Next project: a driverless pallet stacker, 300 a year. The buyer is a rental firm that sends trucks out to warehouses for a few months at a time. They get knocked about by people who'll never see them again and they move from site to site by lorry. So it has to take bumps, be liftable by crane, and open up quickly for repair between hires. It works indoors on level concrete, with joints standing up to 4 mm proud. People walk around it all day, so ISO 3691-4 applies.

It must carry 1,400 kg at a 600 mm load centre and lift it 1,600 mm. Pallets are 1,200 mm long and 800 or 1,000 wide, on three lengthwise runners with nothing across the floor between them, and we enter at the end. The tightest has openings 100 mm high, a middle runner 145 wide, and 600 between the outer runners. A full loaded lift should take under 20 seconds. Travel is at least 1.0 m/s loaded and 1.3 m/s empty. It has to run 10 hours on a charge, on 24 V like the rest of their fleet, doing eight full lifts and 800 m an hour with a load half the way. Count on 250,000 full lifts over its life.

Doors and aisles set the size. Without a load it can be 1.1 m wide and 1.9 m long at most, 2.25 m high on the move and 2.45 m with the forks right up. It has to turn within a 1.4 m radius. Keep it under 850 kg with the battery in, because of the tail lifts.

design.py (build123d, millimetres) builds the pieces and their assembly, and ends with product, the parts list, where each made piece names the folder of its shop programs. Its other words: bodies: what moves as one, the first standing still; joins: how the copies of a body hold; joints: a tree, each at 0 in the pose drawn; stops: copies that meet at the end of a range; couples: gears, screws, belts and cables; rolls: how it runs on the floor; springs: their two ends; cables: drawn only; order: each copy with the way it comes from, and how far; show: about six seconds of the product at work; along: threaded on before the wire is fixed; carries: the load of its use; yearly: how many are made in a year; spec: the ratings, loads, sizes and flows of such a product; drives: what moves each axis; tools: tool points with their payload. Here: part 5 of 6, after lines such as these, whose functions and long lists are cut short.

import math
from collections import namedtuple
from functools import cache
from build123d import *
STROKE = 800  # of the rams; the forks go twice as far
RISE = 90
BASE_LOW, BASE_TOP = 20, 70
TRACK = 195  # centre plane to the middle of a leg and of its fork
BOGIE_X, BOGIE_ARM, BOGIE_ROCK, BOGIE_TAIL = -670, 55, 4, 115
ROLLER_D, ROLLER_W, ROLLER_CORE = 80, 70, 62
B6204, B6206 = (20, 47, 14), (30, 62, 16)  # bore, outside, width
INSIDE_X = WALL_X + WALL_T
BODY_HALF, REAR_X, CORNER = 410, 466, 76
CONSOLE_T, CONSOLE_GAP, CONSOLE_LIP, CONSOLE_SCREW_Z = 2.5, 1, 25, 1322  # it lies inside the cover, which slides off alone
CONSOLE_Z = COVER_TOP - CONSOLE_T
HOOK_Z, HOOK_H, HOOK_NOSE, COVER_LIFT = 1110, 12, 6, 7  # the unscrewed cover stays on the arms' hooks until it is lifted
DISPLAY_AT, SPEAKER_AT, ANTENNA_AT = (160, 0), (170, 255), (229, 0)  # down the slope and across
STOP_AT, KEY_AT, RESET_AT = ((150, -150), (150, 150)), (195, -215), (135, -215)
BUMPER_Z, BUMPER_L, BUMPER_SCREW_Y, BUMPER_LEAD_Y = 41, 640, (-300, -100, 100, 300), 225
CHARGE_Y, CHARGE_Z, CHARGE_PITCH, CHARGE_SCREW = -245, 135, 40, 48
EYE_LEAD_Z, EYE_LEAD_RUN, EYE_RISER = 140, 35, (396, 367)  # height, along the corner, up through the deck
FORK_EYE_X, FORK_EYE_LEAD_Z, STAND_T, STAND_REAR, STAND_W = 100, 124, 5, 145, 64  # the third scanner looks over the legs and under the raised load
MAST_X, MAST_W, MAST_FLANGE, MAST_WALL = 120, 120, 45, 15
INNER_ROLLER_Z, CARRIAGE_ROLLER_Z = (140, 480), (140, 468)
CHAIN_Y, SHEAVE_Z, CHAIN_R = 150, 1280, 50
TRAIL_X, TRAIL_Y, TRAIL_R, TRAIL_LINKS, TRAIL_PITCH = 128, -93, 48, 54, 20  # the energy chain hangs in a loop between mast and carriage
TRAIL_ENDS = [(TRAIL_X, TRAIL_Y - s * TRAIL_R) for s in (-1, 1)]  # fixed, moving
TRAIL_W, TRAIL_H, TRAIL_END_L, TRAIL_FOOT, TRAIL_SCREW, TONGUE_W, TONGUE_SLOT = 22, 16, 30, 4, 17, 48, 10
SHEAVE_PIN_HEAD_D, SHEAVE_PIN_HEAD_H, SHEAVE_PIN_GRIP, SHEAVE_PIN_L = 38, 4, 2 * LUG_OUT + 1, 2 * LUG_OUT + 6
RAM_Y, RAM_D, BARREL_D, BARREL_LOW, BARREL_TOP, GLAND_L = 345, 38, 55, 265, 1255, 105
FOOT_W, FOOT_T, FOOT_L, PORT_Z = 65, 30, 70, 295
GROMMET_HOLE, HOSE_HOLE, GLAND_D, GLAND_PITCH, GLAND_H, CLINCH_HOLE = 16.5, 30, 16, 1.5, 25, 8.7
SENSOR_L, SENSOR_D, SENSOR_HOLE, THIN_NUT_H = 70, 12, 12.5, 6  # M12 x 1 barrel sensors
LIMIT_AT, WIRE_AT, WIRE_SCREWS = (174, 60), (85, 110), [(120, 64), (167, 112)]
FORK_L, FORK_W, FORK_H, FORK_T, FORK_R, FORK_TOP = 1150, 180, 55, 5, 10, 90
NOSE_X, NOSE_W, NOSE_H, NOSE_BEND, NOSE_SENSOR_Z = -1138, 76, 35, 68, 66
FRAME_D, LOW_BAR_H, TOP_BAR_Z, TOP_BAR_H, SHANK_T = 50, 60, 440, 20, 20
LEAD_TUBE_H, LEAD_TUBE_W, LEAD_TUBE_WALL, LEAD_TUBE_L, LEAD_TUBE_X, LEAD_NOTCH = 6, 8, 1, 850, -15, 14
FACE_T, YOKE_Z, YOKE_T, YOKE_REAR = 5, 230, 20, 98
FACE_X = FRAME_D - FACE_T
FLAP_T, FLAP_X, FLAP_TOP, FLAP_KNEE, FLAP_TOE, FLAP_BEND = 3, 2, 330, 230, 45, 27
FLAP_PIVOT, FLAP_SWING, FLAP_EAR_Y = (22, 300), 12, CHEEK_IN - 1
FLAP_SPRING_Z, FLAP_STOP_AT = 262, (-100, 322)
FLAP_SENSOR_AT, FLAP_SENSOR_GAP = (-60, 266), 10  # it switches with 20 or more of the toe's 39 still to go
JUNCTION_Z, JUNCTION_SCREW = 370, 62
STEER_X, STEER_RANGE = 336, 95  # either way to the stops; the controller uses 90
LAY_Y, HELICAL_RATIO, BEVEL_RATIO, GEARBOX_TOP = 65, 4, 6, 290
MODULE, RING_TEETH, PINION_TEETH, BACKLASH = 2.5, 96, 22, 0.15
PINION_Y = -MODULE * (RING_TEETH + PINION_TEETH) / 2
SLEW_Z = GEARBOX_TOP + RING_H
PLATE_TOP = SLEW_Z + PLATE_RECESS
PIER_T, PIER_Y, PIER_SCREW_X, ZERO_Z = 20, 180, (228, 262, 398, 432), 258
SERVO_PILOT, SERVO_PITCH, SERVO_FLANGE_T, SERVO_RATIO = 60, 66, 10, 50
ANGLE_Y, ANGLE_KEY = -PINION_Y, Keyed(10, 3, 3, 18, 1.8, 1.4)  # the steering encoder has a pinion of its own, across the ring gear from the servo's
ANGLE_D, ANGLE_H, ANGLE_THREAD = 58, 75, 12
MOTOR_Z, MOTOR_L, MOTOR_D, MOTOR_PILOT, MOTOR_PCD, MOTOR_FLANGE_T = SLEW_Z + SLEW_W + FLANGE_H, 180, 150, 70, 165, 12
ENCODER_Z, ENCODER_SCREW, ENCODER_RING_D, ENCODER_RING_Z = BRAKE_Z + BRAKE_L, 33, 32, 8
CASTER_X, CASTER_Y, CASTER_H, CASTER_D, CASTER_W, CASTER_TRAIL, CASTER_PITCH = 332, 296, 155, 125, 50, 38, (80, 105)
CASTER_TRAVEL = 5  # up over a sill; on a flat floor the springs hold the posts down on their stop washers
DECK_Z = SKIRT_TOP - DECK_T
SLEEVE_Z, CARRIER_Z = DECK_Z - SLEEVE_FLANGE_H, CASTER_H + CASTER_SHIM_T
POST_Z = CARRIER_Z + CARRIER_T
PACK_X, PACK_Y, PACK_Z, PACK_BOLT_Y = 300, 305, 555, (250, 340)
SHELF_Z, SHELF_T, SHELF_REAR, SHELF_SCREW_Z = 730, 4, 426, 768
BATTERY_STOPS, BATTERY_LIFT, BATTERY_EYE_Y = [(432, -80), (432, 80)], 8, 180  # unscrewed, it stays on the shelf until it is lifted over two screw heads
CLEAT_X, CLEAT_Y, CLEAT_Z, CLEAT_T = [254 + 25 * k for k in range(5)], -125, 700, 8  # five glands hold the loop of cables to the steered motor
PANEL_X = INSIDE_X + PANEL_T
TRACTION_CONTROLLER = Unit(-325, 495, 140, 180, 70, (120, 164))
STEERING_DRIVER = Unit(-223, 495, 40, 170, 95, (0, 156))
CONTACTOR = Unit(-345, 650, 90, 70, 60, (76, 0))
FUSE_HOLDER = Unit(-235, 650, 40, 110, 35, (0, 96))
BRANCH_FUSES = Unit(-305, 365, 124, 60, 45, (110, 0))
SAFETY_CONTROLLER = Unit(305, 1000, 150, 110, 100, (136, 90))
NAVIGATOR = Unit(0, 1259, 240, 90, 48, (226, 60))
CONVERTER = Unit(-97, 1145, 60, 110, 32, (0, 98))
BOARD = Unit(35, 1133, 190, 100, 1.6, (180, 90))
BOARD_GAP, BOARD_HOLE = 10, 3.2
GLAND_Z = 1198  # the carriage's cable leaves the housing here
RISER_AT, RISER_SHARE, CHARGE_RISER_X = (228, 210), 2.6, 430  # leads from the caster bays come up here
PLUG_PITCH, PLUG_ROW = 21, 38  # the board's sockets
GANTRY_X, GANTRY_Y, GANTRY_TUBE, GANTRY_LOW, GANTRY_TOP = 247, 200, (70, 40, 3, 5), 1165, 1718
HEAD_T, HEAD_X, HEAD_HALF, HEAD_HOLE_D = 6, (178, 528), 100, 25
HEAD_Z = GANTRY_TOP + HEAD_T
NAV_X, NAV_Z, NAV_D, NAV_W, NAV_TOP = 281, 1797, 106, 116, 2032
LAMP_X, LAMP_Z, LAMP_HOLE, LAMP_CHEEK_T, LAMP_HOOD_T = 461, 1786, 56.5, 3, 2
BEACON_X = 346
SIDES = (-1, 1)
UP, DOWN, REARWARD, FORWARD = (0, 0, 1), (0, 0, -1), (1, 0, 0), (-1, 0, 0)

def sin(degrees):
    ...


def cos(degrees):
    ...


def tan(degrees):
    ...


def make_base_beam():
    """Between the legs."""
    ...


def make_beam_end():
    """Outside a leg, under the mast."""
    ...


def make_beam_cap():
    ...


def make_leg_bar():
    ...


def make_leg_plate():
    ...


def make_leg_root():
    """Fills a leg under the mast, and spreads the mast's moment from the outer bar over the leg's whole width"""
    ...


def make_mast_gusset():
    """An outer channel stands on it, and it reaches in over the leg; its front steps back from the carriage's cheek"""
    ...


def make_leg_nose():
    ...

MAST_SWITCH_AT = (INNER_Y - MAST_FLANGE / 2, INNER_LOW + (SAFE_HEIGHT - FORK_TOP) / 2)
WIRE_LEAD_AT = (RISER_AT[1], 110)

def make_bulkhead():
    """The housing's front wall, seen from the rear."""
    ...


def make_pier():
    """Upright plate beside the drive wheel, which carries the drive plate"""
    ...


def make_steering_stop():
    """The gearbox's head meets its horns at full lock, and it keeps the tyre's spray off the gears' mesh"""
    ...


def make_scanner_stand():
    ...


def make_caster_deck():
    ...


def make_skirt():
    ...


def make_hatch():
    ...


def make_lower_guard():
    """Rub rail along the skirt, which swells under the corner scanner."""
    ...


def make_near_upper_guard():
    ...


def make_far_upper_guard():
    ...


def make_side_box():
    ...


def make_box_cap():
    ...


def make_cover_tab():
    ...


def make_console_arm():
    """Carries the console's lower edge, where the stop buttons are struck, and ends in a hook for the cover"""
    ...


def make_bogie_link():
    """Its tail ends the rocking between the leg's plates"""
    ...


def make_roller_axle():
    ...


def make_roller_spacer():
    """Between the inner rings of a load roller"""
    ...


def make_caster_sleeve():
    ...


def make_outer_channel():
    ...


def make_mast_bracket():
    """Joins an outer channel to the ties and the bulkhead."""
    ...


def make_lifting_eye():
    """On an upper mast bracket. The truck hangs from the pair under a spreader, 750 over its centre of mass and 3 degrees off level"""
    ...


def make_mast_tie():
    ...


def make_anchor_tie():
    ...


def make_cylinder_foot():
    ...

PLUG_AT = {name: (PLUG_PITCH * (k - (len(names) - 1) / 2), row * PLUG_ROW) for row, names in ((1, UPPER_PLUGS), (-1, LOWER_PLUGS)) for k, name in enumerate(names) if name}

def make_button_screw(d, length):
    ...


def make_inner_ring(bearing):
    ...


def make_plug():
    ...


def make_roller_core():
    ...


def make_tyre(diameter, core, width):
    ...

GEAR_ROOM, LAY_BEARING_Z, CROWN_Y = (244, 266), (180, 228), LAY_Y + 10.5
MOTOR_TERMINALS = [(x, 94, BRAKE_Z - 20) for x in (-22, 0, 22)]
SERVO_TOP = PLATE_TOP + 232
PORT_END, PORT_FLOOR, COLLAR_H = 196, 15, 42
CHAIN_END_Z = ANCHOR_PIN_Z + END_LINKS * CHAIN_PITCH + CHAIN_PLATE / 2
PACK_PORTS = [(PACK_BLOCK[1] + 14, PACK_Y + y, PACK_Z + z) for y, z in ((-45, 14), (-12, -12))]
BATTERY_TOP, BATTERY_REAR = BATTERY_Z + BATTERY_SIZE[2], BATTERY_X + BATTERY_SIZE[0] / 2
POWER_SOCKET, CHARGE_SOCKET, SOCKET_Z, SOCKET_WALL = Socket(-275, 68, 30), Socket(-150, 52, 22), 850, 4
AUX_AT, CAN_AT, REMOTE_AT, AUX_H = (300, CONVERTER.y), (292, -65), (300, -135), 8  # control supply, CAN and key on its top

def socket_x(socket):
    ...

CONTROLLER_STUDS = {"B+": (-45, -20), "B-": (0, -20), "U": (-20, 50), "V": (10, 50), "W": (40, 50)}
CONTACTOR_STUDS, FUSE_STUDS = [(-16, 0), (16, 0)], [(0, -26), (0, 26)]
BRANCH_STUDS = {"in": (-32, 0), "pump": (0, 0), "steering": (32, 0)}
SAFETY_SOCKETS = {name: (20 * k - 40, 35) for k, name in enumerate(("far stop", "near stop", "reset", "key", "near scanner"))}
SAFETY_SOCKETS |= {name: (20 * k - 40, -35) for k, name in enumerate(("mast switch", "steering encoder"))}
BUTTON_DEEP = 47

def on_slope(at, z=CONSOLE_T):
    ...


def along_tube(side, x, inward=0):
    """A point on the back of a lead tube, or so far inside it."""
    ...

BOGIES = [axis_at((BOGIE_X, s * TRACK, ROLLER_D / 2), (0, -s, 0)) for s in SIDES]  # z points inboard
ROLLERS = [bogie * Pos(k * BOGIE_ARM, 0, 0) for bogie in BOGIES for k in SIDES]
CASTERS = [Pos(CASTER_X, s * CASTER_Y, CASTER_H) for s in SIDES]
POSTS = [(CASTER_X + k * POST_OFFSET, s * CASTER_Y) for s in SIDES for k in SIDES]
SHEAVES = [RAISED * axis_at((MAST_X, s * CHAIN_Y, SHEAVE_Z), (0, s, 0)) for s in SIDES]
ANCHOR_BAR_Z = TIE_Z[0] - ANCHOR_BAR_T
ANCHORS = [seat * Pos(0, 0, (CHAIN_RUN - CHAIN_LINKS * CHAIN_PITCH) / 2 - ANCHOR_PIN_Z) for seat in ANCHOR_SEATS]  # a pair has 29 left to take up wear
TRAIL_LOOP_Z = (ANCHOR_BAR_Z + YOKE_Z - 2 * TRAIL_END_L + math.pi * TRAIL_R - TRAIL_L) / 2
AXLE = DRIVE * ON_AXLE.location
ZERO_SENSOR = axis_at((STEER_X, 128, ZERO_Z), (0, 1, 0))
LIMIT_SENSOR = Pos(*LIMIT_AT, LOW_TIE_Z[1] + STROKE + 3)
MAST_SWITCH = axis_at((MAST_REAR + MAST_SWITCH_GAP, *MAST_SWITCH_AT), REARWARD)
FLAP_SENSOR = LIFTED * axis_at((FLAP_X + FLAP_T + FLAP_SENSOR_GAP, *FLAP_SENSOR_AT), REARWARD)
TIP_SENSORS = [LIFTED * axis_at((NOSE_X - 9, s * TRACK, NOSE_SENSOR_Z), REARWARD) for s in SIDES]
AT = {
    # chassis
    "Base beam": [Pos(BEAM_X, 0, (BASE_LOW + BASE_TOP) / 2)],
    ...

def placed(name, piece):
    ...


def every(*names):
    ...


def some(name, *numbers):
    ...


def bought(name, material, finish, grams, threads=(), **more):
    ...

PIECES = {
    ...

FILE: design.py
    "Brown carton": bought("carton of goods 340 x 460 x 352", "card", "#a07c46 paint", 6000, prop=True),
    "White carton": bought("carton of goods 298 x 460 x 345", "card", "#d2d6d8 paint", 5000, prop=True),
}

# ---- Bodies and joints

NAMES = ("near", "far")


def pair(k):
    """The two copies that belong to number k."""
    return 2 * k - 1, 2 * k


def four(k):
    return range(4 * k - 3, 4 * k + 1)


def stub_parts(numbers):
    return [copy for name in ("Stub axle", "Guide shim", "Guide roller inner", "Thrust pad", "Pad screw") for copy in some(name, *numbers)]


def hinge(name, on, at, axis=None, **more):
    """About the z axis of a place, or about an axis through a point."""
    at, axis = (at.position, at.z_axis.direction) if axis is None else (at, axis)
    return {"name": name, "type": "hinge", "on": on, "moves": name, "at": [round(v, 3) for v in at], "axis": [round(v, 6) for v in axis], **more}


def slide(name, on, at, travel, axis=UP, **more):
    return {"name": name, "type": "slide", "on": on, "moves": name, "at": at, "axis": axis, "range": travel, **more}


SIDEWAYS = (0, 1, 0)
LIFT_RANGE = [-RISE, STROKE - RISE]
GEARBOX_FIXED = every("Gearbox case", "Gearbox hub seal", "Gearbox hub bearing", "Gearbox crown bearing", "Gearbox lay bearing", "Gearbox input bearing")
BODIES = {
    "frame": ["Base beam-1"],
    "steering": GEARBOX_FIXED + every("Slewing inner ring", "Ring gear", "Motor flange", "Turret screw", "Traction stator", "Motor screw", "Brake body", "Brake screw",
        "Encoder body", "Encoder screw"),
    "traction": every("Gearbox wheel shaft", "Drive wheel centre", "Drive wheel tyre", "Wheel nut"),
    "lay shaft": every("Gearbox lay shaft"),
    "traction rotor": every("Traction rotor", "Gearbox input pinion", "Brake disc", "Encoder ring", "Encoder set screw", "Key"),
    "steering pinion": every("Servo output", "Steering pinion", "Pinion key", "Pinion washer", "Pinion screw"),
    "encoder pinion": every("Steering encoder shaft", "Encoder pinion", "Encoder pinion key", "Encoder pinion washer", "Encoder pinion screw"),
    "mast": every("Inner channel", "Crown plate", "Head tie", "Low tie", "Sheave lug", "Chain keeper", "Sheave bearing inner", "Sheave shim", "Sheave pin", "Sheave circlip",
        "Sheave set screw", "Cylinder ram", "Ram bolt") + stub_parts(four(1)),
    "carriage": every("Low bar", "Top bar", "Shank", "Carriage cheek", "Face plate", "Yoke", "Fork", "Fork rib", "Fork doubler", "Lead tube", "Fork nose", "Flap pivot",
        "Flap stop", "Flap stop nut", "Junction box", "Junction screw", "Wire stud", "Tip sensor", "Pallet", "Brown carton", "White carton") + stub_parts(four(2))
    + ["Spring seat screw-2", "Spring seat nut-2", "Proximity switch-3", "Energy chain-2"] + some("Sensor nut", *range(3, 9)) + some("Anchor lock nut", 7, 8)
    + [copy for name in ("Chain anchor", "Lift chain", "Anchor nut", "Anchor lock nut", "Energy chain screw") for copy in some(name, 3, 4)],
    "flap": ["Pallet flap-1", "Spring seat screw-1", "Spring seat nut-1"],
}
JOINTS = [
    hinge("steering", "frame", (STEER_X, 0, SLEW_Z), UP, range=[-STEER_RANGE, STEER_RANGE]),
    hinge("traction", "steering", AXLE),
    hinge("lay shaft", "steering", (STEER_X, LAY_Y, LAY_BEARING_Z[1]), UP),
    hinge("traction rotor", "steering", (STEER_X, 0, MOTOR_Z), UP),
    hinge("steering pinion", "frame", (STEER_X, PINION_Y, PLATE_TOP), UP),
    hinge("encoder pinion", "frame", (STEER_X, ANGLE_Y, PLATE_TOP), UP),
    slide("mast", "frame", (MAST_X, 0, INNER_ROLLER_Z[1] + RISE), LIFT_RANGE),
    slide("carriage", "mast", (MAST_X, 0, CARRIAGE_ROLLER_Z[1] + 2 * RISE), LIFT_RANGE),
    hinge("flap", "carriage", (FLAP_PIVOT[0], 0, FLAP_PIVOT[1] + 2 * RISE), (0, -1, 0), range=[0, FLAP_SWING]),
]
STOPS = [
    *[{"joint": "steering", "at": s * STEER_RANGE, "between": ["Gearbox case-1", "Steering stop-1"]} for s in SIDES],
    {"joint": "mast", "at": LIFT_RANGE[0], "between": ["Cylinder ram-1", "Cylinder barrel-1"]},
    {"joint": "mast", "at": LIFT_RANGE[1], "between": ["Cylinder ram-1", "Cylinder barrel-1"]},
    {"joint": "flap", "at": 0, "between": ["Pallet flap-1", "Flap stop-1"]},
    {"joint": "flap", "at": FLAP_SWING, "between": ["Pallet flap-1", "Low bar-1"]},
]
SPRINGS = [{"copy": "Flap spring-1", "from": ["flap", [FLAP_X + FLAP_T, 0, FLAP_SPRING_Z + 2 * RISE]], "to": ["carriage", [FACE_X, 0, FLAP_SPRING_Z + 2 * RISE]]}]
WHEELS = [["traction", "Drive wheel tyre-1"]]
for k, (side, s) in enumerate(zip(NAMES, SIDES), 1):
    bogie, carrier, swivel, wheel = f"{side} bogie", f"{side} caster spring", f"{side} caster swivel", f"{side} caster wheel"
    BODIES[bogie] = [c for name in ("Bogie link", "Roller axle", "Roller spacer") for c in some(name, *pair(k))] + [c for name in ("Roller bearing inner", "Roller shim",
        "Spring pin") for c in some(name, *four(k))]
    BODIES[carrier] = [f"Caster carrier-{k}", f"Caster shim-{k}", f"Caster plate-{k}"] + some("Caster screw",
        *four(k)) + [c for name in ("Caster post", "Post screw", "Stop washer", "Stop screw") for c in some(name, *pair(k))]
    BODIES[swivel], BODIES[wheel] = [f"Caster fork-{k}"], [f"Caster wheel-{k}"]
    JOINTS += [
        hinge(bogie, "frame", BOGIES[k - 1].position, SIDEWAYS, range=[-BOGIE_ROCK, BOGIE_ROCK]),
        slide(carrier, "frame", (CASTER_X, s * CASTER_Y, DECK_Z), [0, CASTER_TRAVEL]),
        hinge(swivel, carrier, CASTERS[k - 1]),
        hinge(wheel, swivel, AT["Caster wheel"][k - 1]),
    ]
    STOPS += [{"joint": bogie, "at": way * BOGIE_ROCK, "between": [f"Bogie link-{2 * k}", f"Leg plate-{plate}"]} for way, plate in zip((1, -1), pair(k))]
    STOPS += [{"joint": carrier, "at": at, "between": [f"{name}-{2 * k}", f"Caster sleeve-{2 * k}"]} for at, name in ((0, "Stop washer"), (CASTER_TRAVEL, "Caster post"))]
    SPRINGS += [{"copy": f"Caster spring-{n}", "from": [carrier, [*POSTS[n - 1], POST_Z]], "to": ["frame", [*POSTS[n - 1], SLEEVE_Z]]} for n in pair(k)]
    WHEELS.append([wheel, f"Caster wheel-{k}"])
    for n in pair(k):
        BODIES[f"load roller {n}"] = [f"Roller core-{n}", f"Roller tyre-{n}"] + some("Roller bearing outer", *pair(n))
        JOINTS.append(hinge(f"load roller {n}", bogie, ROLLERS[n - 1].position, SIDEWAYS))
        WHEELS.append([f"load roller {n}", f"Roller tyre-{n}"])
for n, at in enumerate(AT["Guide roller outer"], 1):
    BODIES[f"guide roller {n}"] = [f"Guide roller outer-{n}"]
    JOINTS.append(hinge(f"guide roller {n}", "mast" if n in four(1) else "carriage", at))
for n, at in enumerate(SHEAVES, 1):
    BODIES[f"sheave {n}"] = [f"Sheave-{n}"] + some("Sheave bearing outer", *pair(n))
    JOINTS.append(hinge(f"sheave {n}", "mast", at))

COUPLES = [
    {"follows": "steering pinion", "drive": "steering", "ratio": -RING_TEETH / PINION_TEETH, "between": ["Steering pinion-1", "Ring gear-1"]},
    {"follows": "encoder pinion", "drive": "steering", "ratio": -RING_TEETH / PINION_TEETH, "between": ["Encoder pinion-1", "Ring gear-1"]},
    {"follows": "lay shaft", "drive": "traction", "ratio": BEVEL_RATIO, "between": ["Gearbox lay shaft-1", "Gearbox wheel shaft-1"], "unit": True},
    {"follows": "traction rotor", "drive": "lay shaft", "ratio": -HELICAL_RATIO, "between": ["Gearbox input pinion-1", "Gearbox lay shaft-1"], "unit": True},
    {"follows": "carriage", "drive": "mast", "ratio": 1, "cable": True},  # by the two leaf chains over the sheaves
]

# Traction: 4.8 N m (12 peak) x 24 x 0.92; 3000 rpm gives 1.5 m/s on the 230 wheel.
# Brake: 10 N m x 24 is 240 at the wheel, within the gearbox's 300. It slows the empty truck at 0.23 g, where 0.35 would lift the load rollers,
# and stops the laden one from 1.2 m/s in 1.0 m with the scanners' delay.
# Safe speed: the safety controller allows over 0.3 m/s only while both channels of the mast switch see the inner channel, with the forks under 500 high,
# so a broken lead reads as raised. From the steering encoder it picks the scanners' fields and holds curves to 0.1 g; with a field cut back it allows 0.2 m/s.
# Steering: 55 N m at the servo's gearbox x 96 / 22 x 0.95; 3000 rpm / 218 is 82 degrees a second.
# Lift: two 38 rams at 160 bar, 180 at the relief valve; 11.6 l/min empty is 85 mm/s, or 170 at the forks.
RAM_AREA, MOTOR_SPEED = 2 * math.pi * RAM_D**2 / 4, 3000 * 6  # mm2; degrees a second
DRIVES = [
    {"joint": "traction", "by": ["Traction stator-1", "Traction rotor-1"], "rated": 105, "peak": 260, "speed": MOTOR_SPEED / (HELICAL_RATIO * BEVEL_RATIO), "brake": True},
    {"joint": "steering", "by": ["Steering servo-1", "Servo output-1"], "rated": 225, "peak": 380, "speed": MOTOR_SPEED / SERVO_RATIO * PINION_TEETH / RING_TEETH, "brake": False},
    {"joint": "mast", "by": ["Cylinder barrel-1", "Cylinder ram-1"], "rated": round(16 * RAM_AREA, -2), "peak": round(18 * RAM_AREA, -2), "speed": 85, "brake": True},
]

# ---- Joins: MAG welds, fillets where nothing else is said; bevels and beads aren't drawn
# Stresses at the rated load:
#   cheek to low bar: full penetration from both sides under 10 mm fillets, 50 along the shoulder and 140 down the back; 60 MPa at the most
#   fork, ribs and doublers to low bar: full penetration under a 10 mm blend, toes ground; 60 MPa across the fork's top, 140 at the toes on its edges
#   outer channel, gusset and leg root: full penetration; 100 MPa at the toe on the outer leg bar


def joined(kind, first, *others):
    return [[first, other, kind] for other in others]


JOINS = [
    *joined("weld", "Base beam-1", *some("Leg bar", 2, 3), "Bulkhead-1", "Scanner stand-1"),
    *joined("weld", "Bulkhead-1", *every("Leg bar", "Leg root", "Mast gusset", "Beam end", "Mast bracket", "Anchor tie", "Mast tie", "Pier", "Caster deck", "Skirt", "Cover tab", "Console arm")),
    *joined("weld", "Skirt-1", *every("Pier", "Caster deck", "Lower guard", "Near upper guard", "Far upper guard")),
    *joined("weld", "Crown plate-1", *every("Inner channel", "Head tie", "Sheave lug", "Chain keeper")),
    *joined("weld", "Low bar-1", *every("Shank", "Carriage cheek", "Face plate", "Fork", "Fork rib", "Fork doubler")),
    *joined("weld", "Top bar-1", *every("Shank", "Carriage cheek", "Face plate")),
    *joined("weld", "Gantry beam-1", *every("Gantry post", "Head plate")),
    *joined("weld", "Head plate-1", *every("Lamp rail")),
    *joined("weld", "Lamp hood-1", *every("Lamp cheek")),
    *joined("weld", "Battery shelf-1", *every("Shelf gusset", "Cable cleat")),
    *joined("weld", "Pier-1", "Steering stop-1"),
    *joined("snap", "Cover-1", *every("Cover pull")),
    *joined("press", "Battery shelf-1", *every("Clinch nut")),
    *joined("snap", "Bulkhead-1", *every("Grommet", "Hose grommet")),
    *joined("snap", "Skirt-1", *every("Skirt grommet")),
    *joined("snap", "Scanner stand-1", "Stand grommet-1"),
    *joined("snap", "Snap bush-1", "Gantry beam-1", "Head plate-1"),
    *joined("press", "Battery-1", *every("Battery plug", "Charging plug")),  # pushed in, and held by their sprung contacts
    *joined("rests", "Pallet-1", *every("Fork", "Brown carton", "White carton")),
    *joined("clamp", "Oil tank-1", "Tank clamp-1"),
    *joined("press", "Oil tank-1", "Valve block-1"),  # pushed over the spigot's O-ring, and squeezed onto it by the clip
]
for k in (1, 2):
    for bar in some("Leg bar", *pair(k)):
        JOINS += joined("weld", bar, f"Leg nose-{k}", f"Leg root-{k}", *some("Leg plate", *pair(k)))
    JOINS += joined("weld", f"Leg root-{k}", *some("Leg plate", *pair(k)))
    JOINS += joined("weld", f"Beam end-{k}", f"Leg bar-{3 * k - 2}", f"Beam cap-{k}", f"Side box-{k}")
    JOINS += joined("weld", f"Mast gusset-{k}", f"Leg root-{k}", f"Leg bar-{3 * k - 2}", f"Beam end-{k}", f"Outer channel-{k}")
    JOINS += joined("press", f"Pier-{k}", f"Plate dowel-{k}")
    JOINS += joined("weld", f"Outer channel-{k}", f"Side box-{k}", f"Box cap-{k}", f"Cylinder foot-{k}", *some("Mast bracket", *pair(k)))
    JOINS += joined("weld", f"Mast bracket-{2 * k}", "Anchor tie-1", "Mast tie-1", f"Lifting eye-{k}")
    JOINS += joined("weld", f"Side box-{k}", f"Box cap-{k}") + joined("snap", f"Side box-{k}", f"Hole plug-{k}")
    JOINS += joined("weld", f"Caster deck-{k}", f"Pier-{k}", *some("Caster sleeve", *pair(k))) + joined("snap", f"Caster deck-{k}",
        *some("Deck grommet", *range(3 * k - 2, 3 * k + 1)))
    JOINS += joined("weld", f"Inner channel-{k}", "Head tie-1", "Low tie-1", *some("Stub axle", *pair(k)))
    JOINS += joined("weld", f"Carriage cheek-{k}", "Yoke-1", "Face plate-1", *some("Stub axle", *pair(k + 2)))
    JOINS += joined("weld", f"Fork-{k}", f"Fork nose-{k}", f"Lead tube-{k}", *some("Fork doubler", *pair(k)), *some("Fork rib", *pair(k)))
    JOINS += joined("weld", f"Gantry post-{k}", f"Gantry foot-{k}")
    JOINS += joined("snap", f"Bogie pivot-{k}", f"Pivot circlip-{k}")
for n in range(1, 5):
    JOINS += joined("weld", f"Fork rib-{n}", f"Fork doubler-{n}")
    JOINS += joined("press", f"Roller core-{n}", *some("Roller bearing outer", *pair(n))) + joined("press", f"Caster sleeve-{n}", *some("Caster bush", *pair(n)))
    for pin, link in zip(pair(n), pair((n + 1) // 2)):
        JOINS += joined("press", f"Spring pin-{pin}", f"Roller axle-{n}", f"Bogie link-{link}")
for n in (1, 2):
    JOINS += joined("press", f"Sheave-{n}", *some("Sheave bearing outer", *pair(n))) + joined("snap", f"Sheave pin-{n}", f"Sheave circlip-{n}")

# ---- Cables


def cable(d, finish, *runs):
    """Each run is a body and the corners of its way there, which are rounded to 3.3 diameters; between runs the cable spans free."""
    through = []
    for body, *corners in runs:
        points = [Vector(p) for p in corners]
        ways = [(b - a).normalized() for a, b in zip(points, points[1:])]
        marks = [(points[0], ways[0])]
        for corner, before, after in zip(points[1:], ways, ways[1:]):
            reach = 3.3 * d * tan(before.get_angle(after) / 2)
            marks += [(corner - before * reach, before), (corner + after * reach, after)]
        through += [[body, [round(v, 1) for v in at], [round(v, 3) for v in way]] for at, way in marks + [(points[-1], ways[-1])]]
    return {"d": d, "finish": finish, "through": through}


def fixed(d, finish, *corners):
    return cable(d, finish, ("frame", *corners))


def carried(*corners):
    """A sensor's lead on the carriage."""
    return cable(4, SIGNAL, ("carriage", *[(x, y, z + 2 * RISE) for x, y, z in corners]))


def over_sheave(y):
    """A strand of a lift chain, from the links at its fixed end to those on the carriage."""
    low, high = (ANCHORS[k].position.Z + CHAIN_END_Z for k in (2, 0))
    bow = [["mast", [round(MAST_X + CHAIN_R * cos(a), 1), y, round(SHEAVE_Z + RISE + CHAIN_R * sin(a), 1)], [round(-sin(a), 3), 0, round(cos(a), 3)]] for a in range(0, 181, 45)]
    return {"d": 10, "finish": "blackened steel", "through": [["frame", [MAST_X + CHAIN_R, y, high], UP], *bow, ["carriage", [MAST_X - CHAIN_R, y, low], DOWN]]}


def trailing(d, finish, on_frame, on_carriage):
    """Down the energy chain's fixed leg, round its loop, which rises with the mast, and up to the carriage."""
    loop = [["mast", [TRAIL_X, round(TRAIL_Y + TRAIL_R * cos(a), 1), round(TRAIL_LOOP_Z + RISE - TRAIL_R * sin(a), 1)], [0, round(-sin(a), 3), round(-cos(a), 3)]] for a in range(0, 181, 45)]
    start, end = cable(d, finish, ("frame", *on_frame)), cable(d, finish, ("carriage", *[(x, y, z + 2 * RISE) for x, y, z in on_carriage]))
    return {**start, "through": start["through"] + loop + end["through"]}


def stud(unit, at, out=8):
    return PANEL_X + unit.depth + out, unit.y + at[0], unit.z + at[1]


def plug(name, x):
    """Out of one of the board's sockets, as far as x."""
    y, z = BOARD.y + PLUG_AT[name][0], BOARD.z + PLUG_AT[name][1]
    return (PANEL_X + BOARD_GAP + BOARD.depth, y, z), (x, y, z)

def to_safety(name, x):
    """Along the top of the housing at this x, and down into a socket of the safety controller."""
    unit, (u, v) = SAFETY_CONTROLLER, SAFETY_SOCKETS[name]
    return (x, unit.y + u, CROSSING_Z), (x, unit.y + u, unit.z + v), (INSIDE_X + unit.depth + 8, unit.y + u, unit.z + v)


def up_to_safety(name, x, y):
    """Up between the battery and the power pack, and into a socket of the safety controller's lower row."""
    unit, (u, v) = SAFETY_CONTROLLER, SAFETY_SOCKETS[name]
    face = INSIDE_X + unit.depth + 8
    return (x, y, 860), (face + 35, unit.y + u, 910), (face + 35, unit.y + u, unit.z + v), (face, unit.y + u, unit.z + v)


def under_shelf(k):
    """Out of the safety controller's underside, and along the bulkhead to the near side."""
    x, y, z = INSIDE_X + 10, SAFETY_CONTROLLER.y - 48 + 10 * k, SHELF_Z - 6 - 8 * k
    return (x, y, SAFETY_LOW), (x, y, z), (x, -165, z)


def through_riser(side):
    """Down through the far deck and forward through the bulkhead; two leads share the grommets."""
    x, y, z = RISER_AT[0] - side * RISER_SHARE, RISER_AT[1], WIRE_LEAD_AT[1] + side * RISER_SHARE
    return (x, y, 800), (x, y, 190), (x + 8, y, 150), (x + 8, y, z), (178, y, z)


def at_x(point, x):
    return x, point[1], point[2]


def under_console(at, depth):
    """Out of the back of a unit on the console."""
    return [tuple(on_slope(at, z).position) for z in (-depth, -depth - 22)]


def down_post(x, side, y=0, z=1696):
    """Through the head plate, along the gantry's beam and out of the foot of a post."""
    return (x, y, z), (x, side * GANTRY_Y, z), (x, side * GANTRY_Y, GANTRY_LOW - 30)


PLUS, MINUS, PHASE, SIGNAL, DATA, HOSE, STOP = "red rubber", "black rubber", "#d86a14 rubber", "grey rubber", "#1e7850 rubber", "black rubber", "yellow rubber"
B_PLUS, B_MINUS = (stud(TRACTION_CONTROLLER, CONTROLLER_STUDS[name]) for name in ("B+", "B-"))
FUSE_OUT, FUSE_IN = (stud(FUSE_HOLDER, at) for at in FUSE_STUDS)
SWITCHED, LIVE = (stud(CONTACTOR, at) for at in CONTACTOR_STUDS)
BRANCH_IN, PUMP_FUSE, STEERING_FUSE = (stud(BRANCH_FUSES, at) for at in BRANCH_STUDS.values())
(POWER_X, CHARGE_X), LEAD_Z, LUG_X = map(socket_x, (POWER_SOCKET, CHARGE_SOCKET)), SOCKET_Z - 50, B_PLUS[0] - 2
SAFETY_LOW, SAFETY_TOP, CROSSING_Z = SAFETY_CONTROLLER.z - SAFETY_CONTROLLER.h / 2, SAFETY_CONTROLLER.z + SAFETY_CONTROLLER.h / 2, 1130
LOW_ROW, HIGH_ROW = BOARD.z - PLUG_ROW, BOARD.z + PLUG_ROW
CONTROLLER_TOP, DRIVER_TOP = (unit.z + (unit.pitch[1] - 14) / 2 for unit in (TRACTION_CONTROLLER, STEERING_DRIVER))
NAVIGATOR_SIDE, NAVIGATOR_FACE, DRIVER_FACE = (NAVIGATOR.pitch[0] - 14) / 2, PANEL_X + NAVIGATOR.depth, PANEL_X + STEERING_DRIVER.depth
JUNCTION_LOW, STARTER_LOW, STARTER_TOP = JUNCTION_Z - 32, PACK_Z + 110, PACK_Z + 180
TIP_LEAD_X, TIP_LEAD_IN = FRAME_D + 14, LEAD_TUBE_W / 2

# Rails, all from the 24 V 180 Ah battery; the key's second contact holds its output relay in, so the key isolates the truck without opening it:
#   power, 24 V, 230 A with all drives at their rated load, 375 A for seconds: plug 350 A, fuse 250 A, contactor 400 A, stud B+ of the traction controller; back from B-; 50 mm2
#     the controller charges the drives' capacitors from its control supply before the contactor closes
#     traction motor (80 A, 200 peak): studs U, V, W, 25 mm2; its encoder: the controller's input, and on from there to the safety controller's speed monitor
#     pump motor (130 A): branch fuse 160 A, start contactor, back to B-, 35 mm2
#     steering servo (20 A, 45 peak) and its encoder: steering driver, from the branch fuse 50 A and B-, 6 mm2
#   charging, 24 V 75 A: rear contacts to the battery's charging socket, fused 100 A inside and dead until its management finds a charger
#   control, 24 V 6.5 A: battery's auxiliary socket, fused isolated converter (8.3 A, and 12.5 A for 3 s), interface board
#     each branch has its own blade fuse on the board, which the converter can open: safety controller 4 A, navigation 3 A, lift outputs 2 A;
#       logic, drives' control, sensors, lights and carriage 1 A each
#     safety controller (supply and CAN): board. Its inputs, each of two channels with their own test pulses: three safety scanners (OSSD, with their supply
#       and field choice), mast switch (OSSD), steering encoder, two stop buttons, bumper; also key, contactor's mirror contact, and reset, which acts on release only
#       its outputs, all dropped by any input: main contactor; safe torque off of both drives; both poles of the brake (1 A); SAFE on the board
#     pump contactor and lowering valve: board outputs, fed from SAFE
#     navigation controller (CAN and supply): board; display, speaker, antenna, battery CAN and navigation scanner: navigation controller
#     beacon and side lamps: board outputs; steering zero, lift limit, height encoder: board inputs
#     tip sensors and flap switch: junction box, and the carriage's cable through the energy chain to the board
# Fixed runs are tied down every 150 mm, and the ties aren't drawn
CABLES = [
    *[over_sheave(s * CHAIN_Y + k * 5) for s in SIDES for k in SIDES],
    # thermoplastic pressure hoses DN6, 40 bend radius, drawn as cables without their bore
    fixed(12, HOSE, PACK_PORTS[0], at_x(PACK_PORTS[0], 451), (451, PACK_PORTS[0][1], 370), (451, -255, 370), (260, -RAM_Y, PORT_Z), (PORT_END, -RAM_Y, PORT_Z)),
    fixed(12, HOSE, PACK_PORTS[1], at_x(PACK_PORTS[1], 440), (440, PACK_PORTS[1][1], 318), (320, 305, 318), (250, RAM_Y, PORT_Z), (PORT_END, RAM_Y, PORT_Z)),
    # power
    fixed(13, PLUS, (POWER_X, POWER_SOCKET.y + 17, LEAD_Z), (POWER_X, POWER_SOCKET.y + 17, 690), (345, -258, 690), at_x(FUSE_IN, 295), FUSE_IN),
    fixed(13, PLUS, FUSE_OUT, at_x(FUSE_OUT, 326), at_x(LIVE, 326), LIVE),
    fixed(13, PLUS, SWITCHED, at_x(SWITCHED, 345), at_x(B_PLUS, 345), B_PLUS),
    fixed(13, MINUS, (POWER_X, POWER_SOCKET.y - 17, LEAD_Z), (POWER_X, POWER_SOCKET.y - 17, 560), at_x(B_MINUS, 400), B_MINUS),
    fixed(13, PLUS, (LUG_X + 1, B_PLUS[1], B_PLUS[2] - 8), (LUG_X + 1, B_PLUS[1], 405), (BRANCH_IN[0], BRANCH_IN[1] - 5, BRANCH_IN[2] + 5)),
    fixed(10, PLUS, PUMP_FUSE, at_x(PUMP_FUSE, 325), (395, -205, 392), (445, -120, 392), (445, 195, 392), (425, 210, 595), (372, PACK_Y + 5, 612), (372, PACK_Y + 5, STARTER_LOW)),
    fixed(10, MINUS, (LUG_X, B_MINUS[1], B_MINUS[2] - 8), (LUG_X, B_MINUS[1], 425), (395, -215, 412), (445, -120, 412), (445, 170, 412), (400, 195, 605), (372, PACK_Y - 25, 622),
        (372, PACK_Y - 25, STARTER_LOW)),
    fixed(5, PLUS, STEERING_FUSE, at_x(STEERING_FUSE, 290), (330, STEERING_DRIVER.y, 385), (330, STEERING_DRIVER.y, 450), (DRIVER_FACE, STEERING_DRIVER.y, 450)),
    fixed(5, MINUS, (LUG_X, B_MINUS[1] + 8, B_MINUS[2]), (LUG_X, -290, B_MINUS[2]), (345, -262, B_MINUS[2]), (345, STEERING_DRIVER.y, B_MINUS[2]),
        (DRIVER_FACE, STEERING_DRIVER.y, B_MINUS[2])),
    *[fixed(9, finish, (REAR_X, CHARGE_Y + s * CHARGE_PITCH / 2, CHARGE_Z), (CHARGE_RISER_X, CHARGE_Y + s * CHARGE_PITCH / 2, CHARGE_Z),
        (CHARGE_RISER_X, CHARGE_Y + s * CHARGE_PITCH / 2, 290), (425, -215 + s * 10, 480),
            (CHARGE_X, CHARGE_SOCKET.y + s * 13, 690), (CHARGE_X, CHARGE_SOCKET.y + s * 13, LEAD_Z)) for s, finish in zip(SIDES, (PLUS, MINUS))],
    # to the steered motor: through the cleat's glands, then in a loop over the steering axis
    *[cable(9, PHASE, ("frame", at, at_x(at, 362 + 14 * k), (362 + 14 * k, -215, CLEAT_Z), (CLEAT_X[2 + k], -160, CLEAT_Z), (CLEAT_X[2 + k], CLEAT_Y + GLAND_H, CLEAT_Z)),
        ("steering", (STEER_X + x, y, 640), (STEER_X + x, y, z)))
      for k, (at, (x, y, z)) in enumerate(zip([stud(TRACTION_CONTROLLER, CONTROLLER_STUDS[name]) for name in "WVU"], MOTOR_TERMINALS))],
    cable(5, DATA, ("frame", (CLEAT_X[1], -285, CONTROLLER_TOP), (CLEAT_X[1], -285, CLEAT_Z), (CLEAT_X[1], CLEAT_Y + GLAND_H, CLEAT_Z)),
        ("steering", (STEER_X, 0, 665), (STEER_X, 0, ENCODER_Z + 20))),
    # the brake's lead leaves the motor beside the steering axis, so that steering twists it and doesn't draw it out
    cable(5, SIGNAL, ("frame", *under_shelf(2), (CLEAT_X[0], -165, CLEAT_Z), (CLEAT_X[0], CLEAT_Y + GLAND_H, CLEAT_Z)),
        ("steering", (STEER_X, 7, 670), (STEER_X, 7, 652), (STEER_X, 42, 635), (STEER_X, 42, ENCODER_Z))),
    *[fixed(d, finish, (STEER_X + x, PINION_Y, SERVO_TOP), (STEER_X + x, PINION_Y, 606), (275 + x, STEERING_DRIVER.y, 606),
        (275 + x, STEERING_DRIVER.y, DRIVER_TOP)) for d, finish, x in ((7, PHASE, 12), (5, DATA, -12))],
    *[fixed(5, finish, (250, TRACTION_CONTROLLER.y + TRACTION_CONTROLLER.w / 2, z), (250, STEERING_DRIVER.y - STEERING_DRIVER.w / 2, z)) for finish, z in ((DATA, 450), (STOP, 470))],
    # control supply
    fixed(7, PLUS, (*AUX_AT, BATTERY_TOP + AUX_H), (*AUX_AT, 1110), (PANEL_X + CONVERTER.depth, CONVERTER.y, 1110)),
    fixed(6, PLUS, *plug("supply", 270), (270, CONVERTER.y, 1140), (PANEL_X + CONVERTER.depth, CONVERTER.y, 1140)),
    fixed(6, DATA, *plug("navigator", 284), (284, 25, 1280), (NAVIGATOR_FACE, 25, 1280)),
    fixed(5, DATA, (*CAN_AT, BATTERY_TOP + AUX_H), (*CAN_AT, 1250), (NAVIGATOR_FACE, CAN_AT[1], 1250)),
    # from the board to the lower bays
    fixed(6, DATA, *plug("drives", 264), (264, -70, 1080), (264, -388, 1080), (264, -388, CONTROLLER_TOP)),
    fixed(5, DATA, *plug("height", 276), (276, RISER_AT[1], LOW_ROW), (276, RISER_AT[1], 900), *through_riser(-1), (178, WIRE_AT[1] - 10, WIRE_LEAD_AT[1] - RISER_SHARE),
        (WIRE_AT[0] + 70, WIRE_AT[1] - 10, WIRE_LEAD_AT[1] - RISER_SHARE)),
    fixed(4, SIGNAL, *plug("zero", 266), (266, 220, LOW_ROW), (266, 220, 320), (STEER_X, 220, 290), (STEER_X, 220, ZERO_Z), (STEER_X, ZERO_SENSOR.position.Y + SENSOR_L, ZERO_Z)),
    fixed(4, SIGNAL, *plug("pack", 246), (246, 226, LOW_ROW), (246, 226, 830), (380, PACK_Y - 10, 830), (380, PACK_Y - 10, STARTER_TOP)),
    fixed(4, SIGNAL, (395, PACK_Y + 10, STARTER_LOW), (395, PACK_Y + 10, 630), (395, PACK_Y + 36, 605), (395, PACK_Y + 36, PACK_Z + 25)),
    # stop circuit
    fixed(7, STOP, *plug("safety", 256), (256, SAFETY_CONTROLLER.y - 45, LOW_ROW), (256, SAFETY_CONTROLLER.y - 45, SAFETY_TOP)),
    fixed(6, STOP, *under_shelf(0), (INSIDE_X + 10, -350, SHELF_Z - 6), (240, -388, SHELF_Z - 6), (240, -388, CONTROLLER_TOP)),
    fixed(5, STOP, *under_shelf(1), (INSIDE_X + 10, -300, SHELF_Z - 14), (240, CONTACTOR.y, SHELF_Z - 14), (240, CONTACTOR.y, CONTACTOR.z + CONTACTOR.h / 2)),
    fixed(5, STOP, (270, 295, SAFETY_LOW), (270, 295, 900), (256, 203, 870), (256, 203, 325), (CHARGE_RISER_X, BUMPER_LEAD_Y, 325), (CHARGE_RISER_X, BUMPER_LEAD_Y, BUMPER_Z),
        (REAR_X, BUMPER_LEAD_Y, BUMPER_Z)),
    fixed(5, STOP, (240, 280, SAFETY_LOW), (240, 280, 915), (RISER_AT[0] - RISER_SHARE, RISER_AT[1], 880), *through_riser(1), (178, 150, WIRE_LEAD_AT[1] + RISER_SHARE),
        (178, 110, FORK_EYE_LEAD_Z), (178, 0, FORK_EYE_LEAD_Z), (FORK_EYE_X + 30, 0, FORK_EYE_LEAD_Z)),
    *[fixed(5, STOP, (439, s * 410, EYE_LEAD_Z), (EYE_RISER[0], s * EYE_RISER[1], EYE_LEAD_Z), (EYE_RISER[0], s * EYE_RISER[1], 270), (370, s * 398, 330), *rest) for s, rest in (
        (-1, ((370, -398, CROSSING_Z), *to_safety("near scanner", 370))), (1, ((370, 398, 860), (290, 345, 910), (290, 345, SAFETY_LOW))))],
    *[fixed(5, STOP, *under_console(at, BUTTON_DEEP - CONSOLE_T), (x, at[1] + 25, CROSSING_Z), *to_safety(name, x))
      for at, name, x in ((STOP_AT[1], "far stop", 334), (STOP_AT[0], "near stop", 343), (RESET_AT, "reset", 352), (KEY_AT, "key", 361))],
    fixed(5, STOP, (MAST_SWITCH.position.X + SENSOR_L, *MAST_SWITCH_AT), (290, *MAST_SWITCH_AT), (290, 222, 335), *up_to_safety("mast switch", 290, 222)),
    fixed(6, STOP, (STEER_X, ANGLE_Y, PLATE_TOP + ANGLE_H), (STEER_X, ANGLE_Y, 445), (STEER_X, 215, 480), *up_to_safety("steering encoder", STEER_X, 215)),
    # mast and carriage
    fixed(4, SIGNAL, *plug("limit", 250), (250, LIMIT_AT[1], GLAND_Z), (*LIMIT_AT, GLAND_Z), (*LIMIT_AT, LIMIT_SENSOR.position.Z + SENSOR_L)),
    trailing(6, SIGNAL, [*plug("carriage", 266), (266, 0, GLAND_Z), (160, 0, GLAND_Z), (*TRAIL_ENDS[0], 1150), (*TRAIL_ENDS[0], ANCHOR_BAR_Z - TRAIL_END_L)],
        [(*TRAIL_ENDS[1], YOKE_Z - TRAIL_END_L), (*TRAIL_ENDS[1], 300), (90, -100, 400), (70, -60, 455), (MAST_X - CHAIN_R, 0, 455), (MAST_X - CHAIN_R, 0, JUNCTION_Z + 50)]),
    # the energy chain's links, round that cable
    trailing(TRAIL_H, "black plastic", [(*TRAIL_ENDS[0], ANCHOR_BAR_Z - TRAIL_END_L - z) for z in (0, 10)], [(*TRAIL_ENDS[1], YOKE_Z - TRAIL_END_L - z) for z in (2, 0)]),
    {"d": 1.5, "finish": "stainless steel", "through": [["frame", [*WIRE_AT, BASE_TOP + 90], UP], ["carriage", [*WIRE_AT, YOKE_Z - 6 + 2 * RISE], UP]]},
    *[carried((75, s * 35, JUNCTION_LOW), (75, s * 35, 305), (104, s * 35, 275), (104, s * 35, 210), (TIP_LEAD_X, s * 70, 185), (*along_tube(s, TIP_LEAD_X, TIP_LEAD_IN)[:2], 125),
              along_tube(s, TIP_LEAD_X, TIP_LEAD_IN), along_tube(s, LEAD_TUBE_X - LEAD_TUBE_L - 15, TIP_LEAD_IN), (-1020, s * TRACK, NOSE_SENSOR_Z),
              (TIP_SENSORS[0].position.X + SENSOR_L, s * TRACK, NOSE_SENSOR_Z)) for s in SIDES],
    carried((84, -15, JUNCTION_LOW), (84, -15, 322), (104, FLAP_SENSOR_AT[0], 300), (104, *FLAP_SENSOR_AT), (FLAP_SENSOR.position.X + SENSOR_L, *FLAP_SENSOR_AT)),
    # head
    fixed(7, DATA, (GANTRY_X + 5, 0, NAV_Z), *down_post(GANTRY_X + 5, 1), (236, 130, GANTRY_LOW - 30), (236, 136, 1262), (236, NAVIGATOR_SIDE, 1262)),
    fixed(4, SIGNAL, (BEACON_X, 0, HEAD_Z + 10), (BEACON_X, 0, 1752), (300, -14, 1752), (GANTRY_X, -7, 1752), *down_post(GANTRY_X, -1, -7), (300, -120, GANTRY_LOW - 30),
        plug("beacon", 300)[1], plug("beacon", 0)[0]),
    *[fixed(4, SIGNAL, (LAMP_X, s * (HEAD_HALF - 55), LAMP_Z), (LAMP_X, s * 10, LAMP_Z), (425, s * 10, 1750), (310, s * 10, 1750), (x, y, 1746), *down_post(x, -1, y, z),
        (x + 22, -130, GANTRY_LOW - 30),
            (x + 22, plug("lamps", 0)[0][1] + s * 2, HIGH_ROW), (plug("lamps", 0)[0][0], plug("lamps", 0)[0][1] + s * 2, HIGH_ROW)) for s, x, y, z in ((-1, GANTRY_X - 6,
                -2, 1700), (1, GANTRY_X - 4, 5, 1690))],
    # console
    fixed(4, SIGNAL, *under_console((KEY_AT[0], KEY_AT[1] + 6), BUTTON_DEEP - CONSOLE_T), (*REMOTE_AT, 1150), (*REMOTE_AT, BATTERY_TOP + AUX_H)),
    fixed(6, DATA, *under_console((DISPLAY_AT[0] - 35, 55), 30), (NAVIGATOR_FACE, 55, under_console((DISPLAY_AT[0] - 35, 55), 30)[1][2])),
    fixed(4, SIGNAL, *under_console(SPEAKER_AT, 34), (300, 150, 1200), (248, 150, 1285), (248, NAVIGATOR_SIDE, 1285)),
    fixed(3, MINUS, (*ANTENNA_AT, CONSOLE_Z + CONSOLE_T - 14), (*ANTENNA_AT, NAVIGATOR.z + NAVIGATOR.h / 2)),
]

# ---- Order of assembly; every screw without a lock nut goes in with medium thread locker


def put(copies, way=None, travel=60):
    return {"put": copies, **({"from": [round(v, 4) for v in way], "travel": travel} if way else {})}


def along(name, travel, numbers=None, sense=1, beside=()):
    """Each copy comes down its own axis; those that share a direction go in one step, unless each goes in with the other parts of its unit."""
    steps = {}
    for n in numbers or range(1, len(AT[name]) + 1):
        way = tuple(round(sense * v, 4) for v in AT[name][n - 1].z_axis.direction)
        steps.setdefault((way, n if beside else 0), []).extend(f"{part}-{n}" for part in (name, *beside))
    return [put(copies, way, travel) for (way, _), copies in steps.items()]


def from_sides(name, travel, sense=1):
    half = len(AT[name]) // 2
    return [put(every(name)[k * half:(k + 1) * half], (0, sense * s, 0), travel) for k, s in enumerate(SIDES)]


def group(name, *steps):
    return {"group": name, "steps": list(steps)}


def bearings(name, n, way, travel=30):
    return put([f"{name} inner-{n}", f"{name} outer-{n}"], way, travel)


def guide_rollers(numbers):
    return [*along("Guide shim", 30, numbers), *along("Guide roller inner", 30, numbers, beside=["Guide roller outer"]), *along("Thrust pad", 10, numbers),
        *along("Pad screw", 20, numbers)]


def sensor(copy, first_nut, at):
    """The rear nut is run on first; the front one then clamps the wall."""
    way = at.z_axis.direction
    return [put([copy], tuple(way), SENSOR_L), put([f"Sensor nut-{first_nut + 1}"], tuple(way), 62), put([f"Sensor nut-{first_nut}"], tuple(-way), 50)]


ORDER = [
    # the chassis is welded in a jig and coated
    put(every("Base beam")), put(some("Leg bar", 2, 3), FORWARD), *from_sides("Leg root", 60), *from_sides("Leg plate", 60), put(["Leg bar-1"], (0, -1, 0)), put(["Leg bar-4"], SIDEWAYS),
    put(every("Leg nose"), FORWARD), *from_sides("Beam end", 20), *from_sides("Beam cap", 20), put(every("Scanner stand"), UP),
    put(every("Mast gusset"), UP), put(every("Outer channel"), UP), *from_sides("Side box", 100), put(every("Box cap"), UP), *from_sides("Cylinder foot", 60),
    *from_sides("Mast bracket", 30), put(every("Anchor tie", "Mast tie"), REARWARD), *from_sides("Lifting eye", 30),
    put(every("Bulkhead"), REARWARD), put(every("Pier"), REARWARD), put(every("Steering stop"), SIDEWAYS), put(every("Caster deck"), REARWARD, 280), put(every("Caster sleeve"), DOWN, 70),
    put(every("Skirt"), REARWARD, 280), *from_sides("Lower guard", 100),
    put(every("Near upper guard"), (0, -1, 0), 100), put(every("Far upper guard"), SIDEWAYS, 100), *from_sides("Cover tab", 20), put(every("Console arm"), REARWARD),
    *along("Plate dowel", 20), *along("Web screw", 15), *along("Hole plug", 15), *along("Grommet", 15), *along("Hose grommet", 15), *along("Skirt grommet", 15), *along("Stand grommet", 15), *along("Deck grommet", 20), *along("Cable gland", 15, [1]),
    put(some("Caster bush", 1, 3, 5, 7), DOWN, 30), put(some("Caster bush", 2, 4, 6, 8), UP, 30),
]
for k, (side, s) in enumerate(zip(NAMES, SIDES), 1):
    inboard, outboard = (0, -s, 0), (0, s, 0)
    ORDER += [
        *[group(f"roller {n}", put([f"Roller core-{n}", f"Roller tyre-{n}"]), bearings("Roller bearing", 2 * n - 1, outboard), put([f"Roller spacer-{n}"], inboard, 80),
            bearings("Roller bearing", 2 * n, inboard)) for n in pair(k)],
        group(f"{side} bogie", put([f"Bogie link-{2 * k - 1}"]), put(some("Roller axle", *pair(k)), inboard),
            put(some("Roller shim", 4 * k - 3, 4 * k - 1), inboard, 100), *[put([f"@roller {n}"], inboard, 100) for n in pair(k)],
              put(some("Roller shim", 4 * k - 2, 4 * k), inboard), put([f"Bogie link-{2 * k}"], inboard), put(some("Spring pin", *four(k)), UP, 40)),
        {"put": [f"@{side} bogie"], "path": [[-14, 0, 0], [0, 0, 90]]},
        put([f"Bogie pivot-{k}"], outboard, 150), put([f"Pivot circlip-{k}"], inboard, 10), *along("Pivot set screw", 25, pair(k)), *along("Grease nipple", 10, [k]),
            *along("Flush nipple", 10, [k]),
    ]
ORDER += [
    # the carriers are screwed on while the posts stand in their bushes, which sets the posts' pitch
    put(every("Caster post"), DOWN, 120), *along("Stop washer", 10), *along("Stop screw", 20), put(every("Caster spring"), DOWN), put(every("Caster carrier"), DOWN, 160),
    *along("Post screw", 30), put(every("Caster shim"), DOWN, 150), *[put([f"Caster plate-{k}", f"Caster fork-{k}", f"Caster wheel-{k}"], DOWN, 150) for k in (1, 2)],
    *along("Caster screw", 25),
    # drive unit and power pack are built on a bench
    group("tank", put(every("Oil tank")), *along("Tank clamp", 25), *along("Filler cap", 15)),
    group("traction motor", put(every("Traction stator", "Traction rotor")), put(every("Key"), REARWARD, 15)),
    group("servo", put(every("Steering servo", "Servo output")), put(every("Pinion key"), REARWARD, 15)),
    group("steering encoder", put(every("Steering encoder", "Steering encoder shaft")), put(every("Encoder pinion key"), REARWARD, 15)),
    group("drive unit", put(every("Drive plate")), put(every("Slewing outer ring", "Slewing inner ring"), UP), *along("Slewing screw", 45), put(every("Ring gear"), DOWN),
          put(["@steering encoder"], UP), *along("Steering encoder screw", 20), put(every("Encoder pinion"), DOWN, 50), *along("Encoder pinion washer", 10), *along("Encoder pinion screw", 15),
          put(GEARBOX_FIXED + every("Gearbox wheel shaft", "Gearbox lay shaft", "Gearbox input pinion"), DOWN, 90), put(every("Motor flange"), UP), *along("Turret screw", 115),
          put(["@traction motor"], UP, 70), *along("Motor screw", 35), put(every("Brake body", "Brake disc"), UP, 75), *along("Brake screw", 65),
              put(every("Encoder ring", "Encoder body"), UP, 25), *along("Encoder screw", 15), *along("Encoder set screw", 22),
          put(["@servo"], UP), *along("Servo screw", 30), put(every("Steering pinion"), DOWN, 50), *along("Pinion washer", 10), *along("Pinion screw", 25),
          put(every("Drive wheel centre", "Drive wheel tyre"), (0, -1, 0), 80), *along("Wheel nut", 20)),
    *along("Mast switch", SENSOR_L), *along("Sensor nut", 50, [11]),
    *along("Proximity switch", SENSOR_L, [1]), *along("Sensor nut", 50, [1]), put(["@drive unit"], UP, 350), *along("Plate screw", 45),
    group("power pack", put(every("Valve block")), put(every("Pump motor"), UP), *along("Tie bolt", 230), put(["@tank"], DOWN, 170)), put(["@power pack"], REARWARD, 260),
    *along("Pack bolt", 30),
    put(every("Height encoder"), UP), *along("Height encoder screw", 15), put(every("Fork scanner", "Fork scanner hood"), FORWARD, 80), *along("Fork scanner screw", 15),
    # carriage and inner mast are welded, fitted out and lowered in together
    group("flap", put(["Pallet flap-1"]), *along("Spring seat screw", 20, [1]), *along("Spring seat nut", 15, [1])),
    group("fork carriage", put(every("Low bar")), put(every("Carriage cheek"), REARWARD), *along("Stub axle", 20, four(2)), put(every("Top bar"), FORWARD),
        *from_sides("Shank", 30), put(every("Face plate"), FORWARD), put(every("Yoke"), REARWARD, 130),
          put(every("Fork"), FORWARD), put(every("Fork doubler"), DOWN, 80), put(every("Fork rib"), DOWN, 80), put(every("Lead tube"), DOWN), put(every("Fork nose"), DOWN), *guide_rollers(four(2)),
              *sensor("Proximity switch-3", 3, FLAP_SENSOR),
          *sensor("Tip sensor-1", 5, TIP_SENSORS[0]), *sensor("Tip sensor-2", 7, TIP_SENSORS[1]), *along("Flap stop", 55), *along("Flap stop nut", 15),
              *along("Spring seat screw", 20, [2]), *along("Spring seat nut", 15, [2]), put(every("Flap spring"), FORWARD, 20),
          put(["@flap"], FORWARD), *[{"put": [f"Flap pivot-{k}"], "path": [[0, -s * 20, 0], [0, 0, 60], [-60, 0, 0]]} for k, s in zip((1, 2), SIDES)],
              put(every("Junction box"), REARWARD), *along("Junction screw", 12), *along("Wire stud", 15), put(["Energy chain-2"], DOWN), *along("Energy chain screw", 15, (3, 4)),
          *along("Anchor lock nut", 25, (7, 8)), *along("Chain anchor", 70, (3, 4), beside=["Lift chain"]), *along("Anchor nut", 40, (3, 4)), *along("Anchor lock nut", 25, (3, 4))),
    *[group(f"sheave {n}", put([f"Sheave-{n}"]), *[bearings("Sheave bearing", m, tuple(SHEAVES[n - 1].z_axis.direction * s)) for m, s in zip(pair(n), SIDES)]) for n in (1, 2)],
    group("inner mast", put(every("Crown plate")), put(every("Chain keeper"), DOWN), put(every("Sheave lug"), DOWN), put(every("Inner channel"), DOWN), *along("Stub axle", 20, four(1)),
        put(every("Head tie"), FORWARD), put(every("Low tie"), REARWARD),
          *guide_rollers(four(1)), *[put([f"@sheave {n}"], DOWN, 100) for n in (1, 2)], put(every("Sheave shim"), DOWN, 80),
          *along("Sheave pin", SHEAVE_PIN_L + 1, sense=-1), *along("Sheave circlip", 10), *along("Sheave set screw", 25), put(["@fork carriage"], DOWN, 560)),
    *[put([f"{name}-{k}" for name in ("Cylinder barrel", "Cylinder ram", "Burst valve")], UP) for k in (1, 2)], *along("Cylinder nut", 18), *along("Cylinder strap", 70),
    *along("Strap screw", 15),
    put(["@inner mast"], UP, 1200), *along("Ram bolt", 45), put(every("Anchor bar"), DOWN, 40), *along("Anchor screw", 45), *along("Proximity switch", SENSOR_L, [2]),
    *along("Sensor nut", 50, [2]), put(["Energy chain-1"], DOWN), *along("Energy chain screw", 15, (1, 2)),
    *along("Anchor lock nut", 25, (5, 6)), *[{"put": [f"Chain anchor-{k}", f"Lift chain-{k}"], "path": [[0, 0, 70], [-150, 0, 0]]} for k in (1, 2)], *along("Anchor nut", 40, (1, 2)),
    *along("Anchor lock nut", 25, (1, 2)),
    # electrics
    put(every("Power panel", "Control panel"), REARWARD), *along("Panel screw", 15),
    put(every("Traction controller", "Steering driver", "Main contactor", "Main fuse", "Branch fuses", "Safety controller", "Navigation controller", "Converter"), REARWARD, 30),
    *along("Unit screw", 15),
    *along("Standoff", 10),
    put(every("Interface board"), REARWARD), *along("Board screw", 10),
    group("shelf", put(every("Battery shelf")), *from_sides("Shelf gusset", 20), put(every("Cable cleat"), DOWN), *along("Clinch nut", 10), *along("Cable gland", 15, range(2, 7))),
    put(["@shelf"], REARWARD, 260), *along("Shelf screw", 15), *along("Battery stop", 15), {"put": every("Battery"), "path": [[0, 0, BATTERY_LIFT], [280, 0, 0]]},
    *along("Battery screw", 15), put(every("Battery plug", "Charging plug"), DOWN, 35),
    *[put([f"Corner scanner-{k}", f"Corner scanner hood-{k}"], (0.7071, s * 0.7071, 0), 110) for k, s in zip((1, 2), SIDES)], *along("Corner scanner screw", 15),
    put(every("Hatch", "Bumper"), REARWARD), put(every("Charging block", "Charging contact"), REARWARD), *along("Hatch screw", 15), *along("Bumper screw", 100),
    *along("Charging screw", 20),
    # gantry and head
    group("lamp housing", put(every("Lamp hood")), *from_sides("Lamp cheek", 20), *along("Side lamp", 70, beside=["Lamp lens"]), *along("Lamp nut", 60)),
    group("scanner", put(every("Scanner bracket")), put(every("Navigation scanner", "Navigation scanner base", "Navigation scanner head"), REARWARD), *along("Scanner screw", 20)),
    group("gantry", put(every("Gantry beam")), *from_sides("Gantry post", 60), put(every("Gantry foot"), FORWARD), put(every("Head plate"), UP),
        put(every("Lamp rail"), UP), *along("Snap bush", 15),
          put(every("Beacon base", "Beacon dome"), DOWN, 25), *along("Sensor nut", 15, [9]), put(every("Scanner shield"), UP), *along("Shield screw", 15),
              *along("Levelling stud", 15), put(some("Levelling nut", *four(1)), UP, 60),
          put(some("Levelling nut", *four(2)), UP, 25), {"put": every("Levelling plate"), "path": [[0, 0, 20], [0, 180, 0]]}, put(some("Levelling nut", *four(3)), UP, 15),
          {"put": ["@scanner"], "path": [[0, 0, 12], [0, 180, 0]]}, *along("Bracket screw", 14), put(["@lamp housing"], UP), *along("Lamp screw", 15)),
    put(["@gantry"], REARWARD, 260), *along("Gantry screw", 15),
    # console, then the cover
    group("console", put(every("Console")), *along("Stop button", 55, beside=["Stop button head"]), *along("Key switch", 55), *along("Reset button", 55),
        *along("Button nut", 50), *along("Display", 40, beside=["Display glass"]),
          *along("Display screw", 20), *along("Display nut", 15), *along("Speaker", 20, sense=-1), *along("Speaker screw", 12), *along("Antenna", 20),
              *along("Sensor nut", 15, [10])),
    {"put": ["@console"], "path": [[0, 0, 70], [320, 0, 0]]}, *along("Console screw", 12), *along("Arm screw", 12),
    *[{"put": [f"Cover clip-{k}"], "path": [[-20, 0, 0], [0, s * 160, 0]]} for k, s in zip((1, 2), SIDES)], *along("Clip screw", 15),
    group("cover", put(every("Cover")), *along("Cover pull", 30)),
    {"put": ["@cover"], "path": [[0, 0, COVER_LIFT], [280, 0, 0]]}, *along("Cover screw", 15),
    put(every("Pallet"), FORWARD, FORK_L), put(every("Brown carton", "White carton"), UP),
]

if __name__ == "__main__":
    assembly = Compound(children=[
        *placed("Base beam", make_base_beam()),  # Base beam
        *placed("Beam end", make_beam_end()),  # Beam end
        *placed("Beam cap", make_beam_cap()),  # Beam cap
        *placed("Leg bar", make_leg_bar()),  # Leg bar
        *placed("Leg plate", make_leg_plate()),  # Leg plate
        *placed("Leg nose", make_leg_nose()),  # Leg nose
        *placed("Leg root", make_leg_root()),  # Leg root
        *placed("Mast gusset", make_mast_gusset()),  # Mast gusset
        *placed("Outer channel", make_outer_channel()),  # Outer channel
        *placed("Web screw", make_button_screw(8, 12)),  # Web screw
        *placed("Side box", make_side_box()),  # Side box
        *placed("Box cap", make_box_cap()),  # Box cap
        *placed("Cylinder foot", make_cylinder_foot()),  # Cylinder foot
        *placed("Mast bracket", make_mast_bracket()),  # Mast bracket
        *placed("Lifting eye", make_lifting_eye()),  # Lifting eye
        *placed("Anchor tie", make_anchor_tie()),  # Anchor tie
        *placed("Mast tie", make_mast_tie()),  # Mast tie
        *placed("Bulkhead", make_bulkhead()),  # Bulkhead
        *placed("Pier", make_pier()),  # Pier
        *placed("Steering stop", make_steering_stop()),  # Steering stop
        *placed("Scanner stand", make_scanner_stand()),  # Scanner stand
        *placed("Caster deck", make_caster_deck()),  # Caster deck
        *placed("Caster sleeve", make_caster_sleeve()),  # Caster sleeve
        *placed("Skirt", make_skirt()),  # Skirt
        *placed("Lower guard", make_lower_guard()),  # Lower guard
        *placed("Near upper guard", make_near_upper_guard()),  # Near upper guard
        *placed("Far upper guard", make_far_upper_guard()),  # Far upper guard
        *placed("Cover tab", make_cover_tab()),  # Cover tab
        *placed("Console arm", make_console_arm()),  # Console arm
        *placed("Hole plug", make_plug()),  # Hole plug
        *placed("Hatch", make_hatch()),  # Hatch
        *placed("Hatch screw", make_button_screw(6, 10)),  # Hatch screw
        *placed("Bogie link", make_bogie_link()),  # Bogie link
        *placed("Roller axle", make_roller_axle()),  # Roller axle
        *placed("Roller core", make_roller_core()),  # Roller core
        *placed("Roller tyre", make_tyre(ROLLER_D, ROLLER_CORE, ROLLER_W)),  # Roller tyre
        *placed("Roller spacer", make_roller_spacer()),  # Roller spacer
        *placed("Roller bearing inner", make_inner_ring(B6204)),  # Roller bearing inner
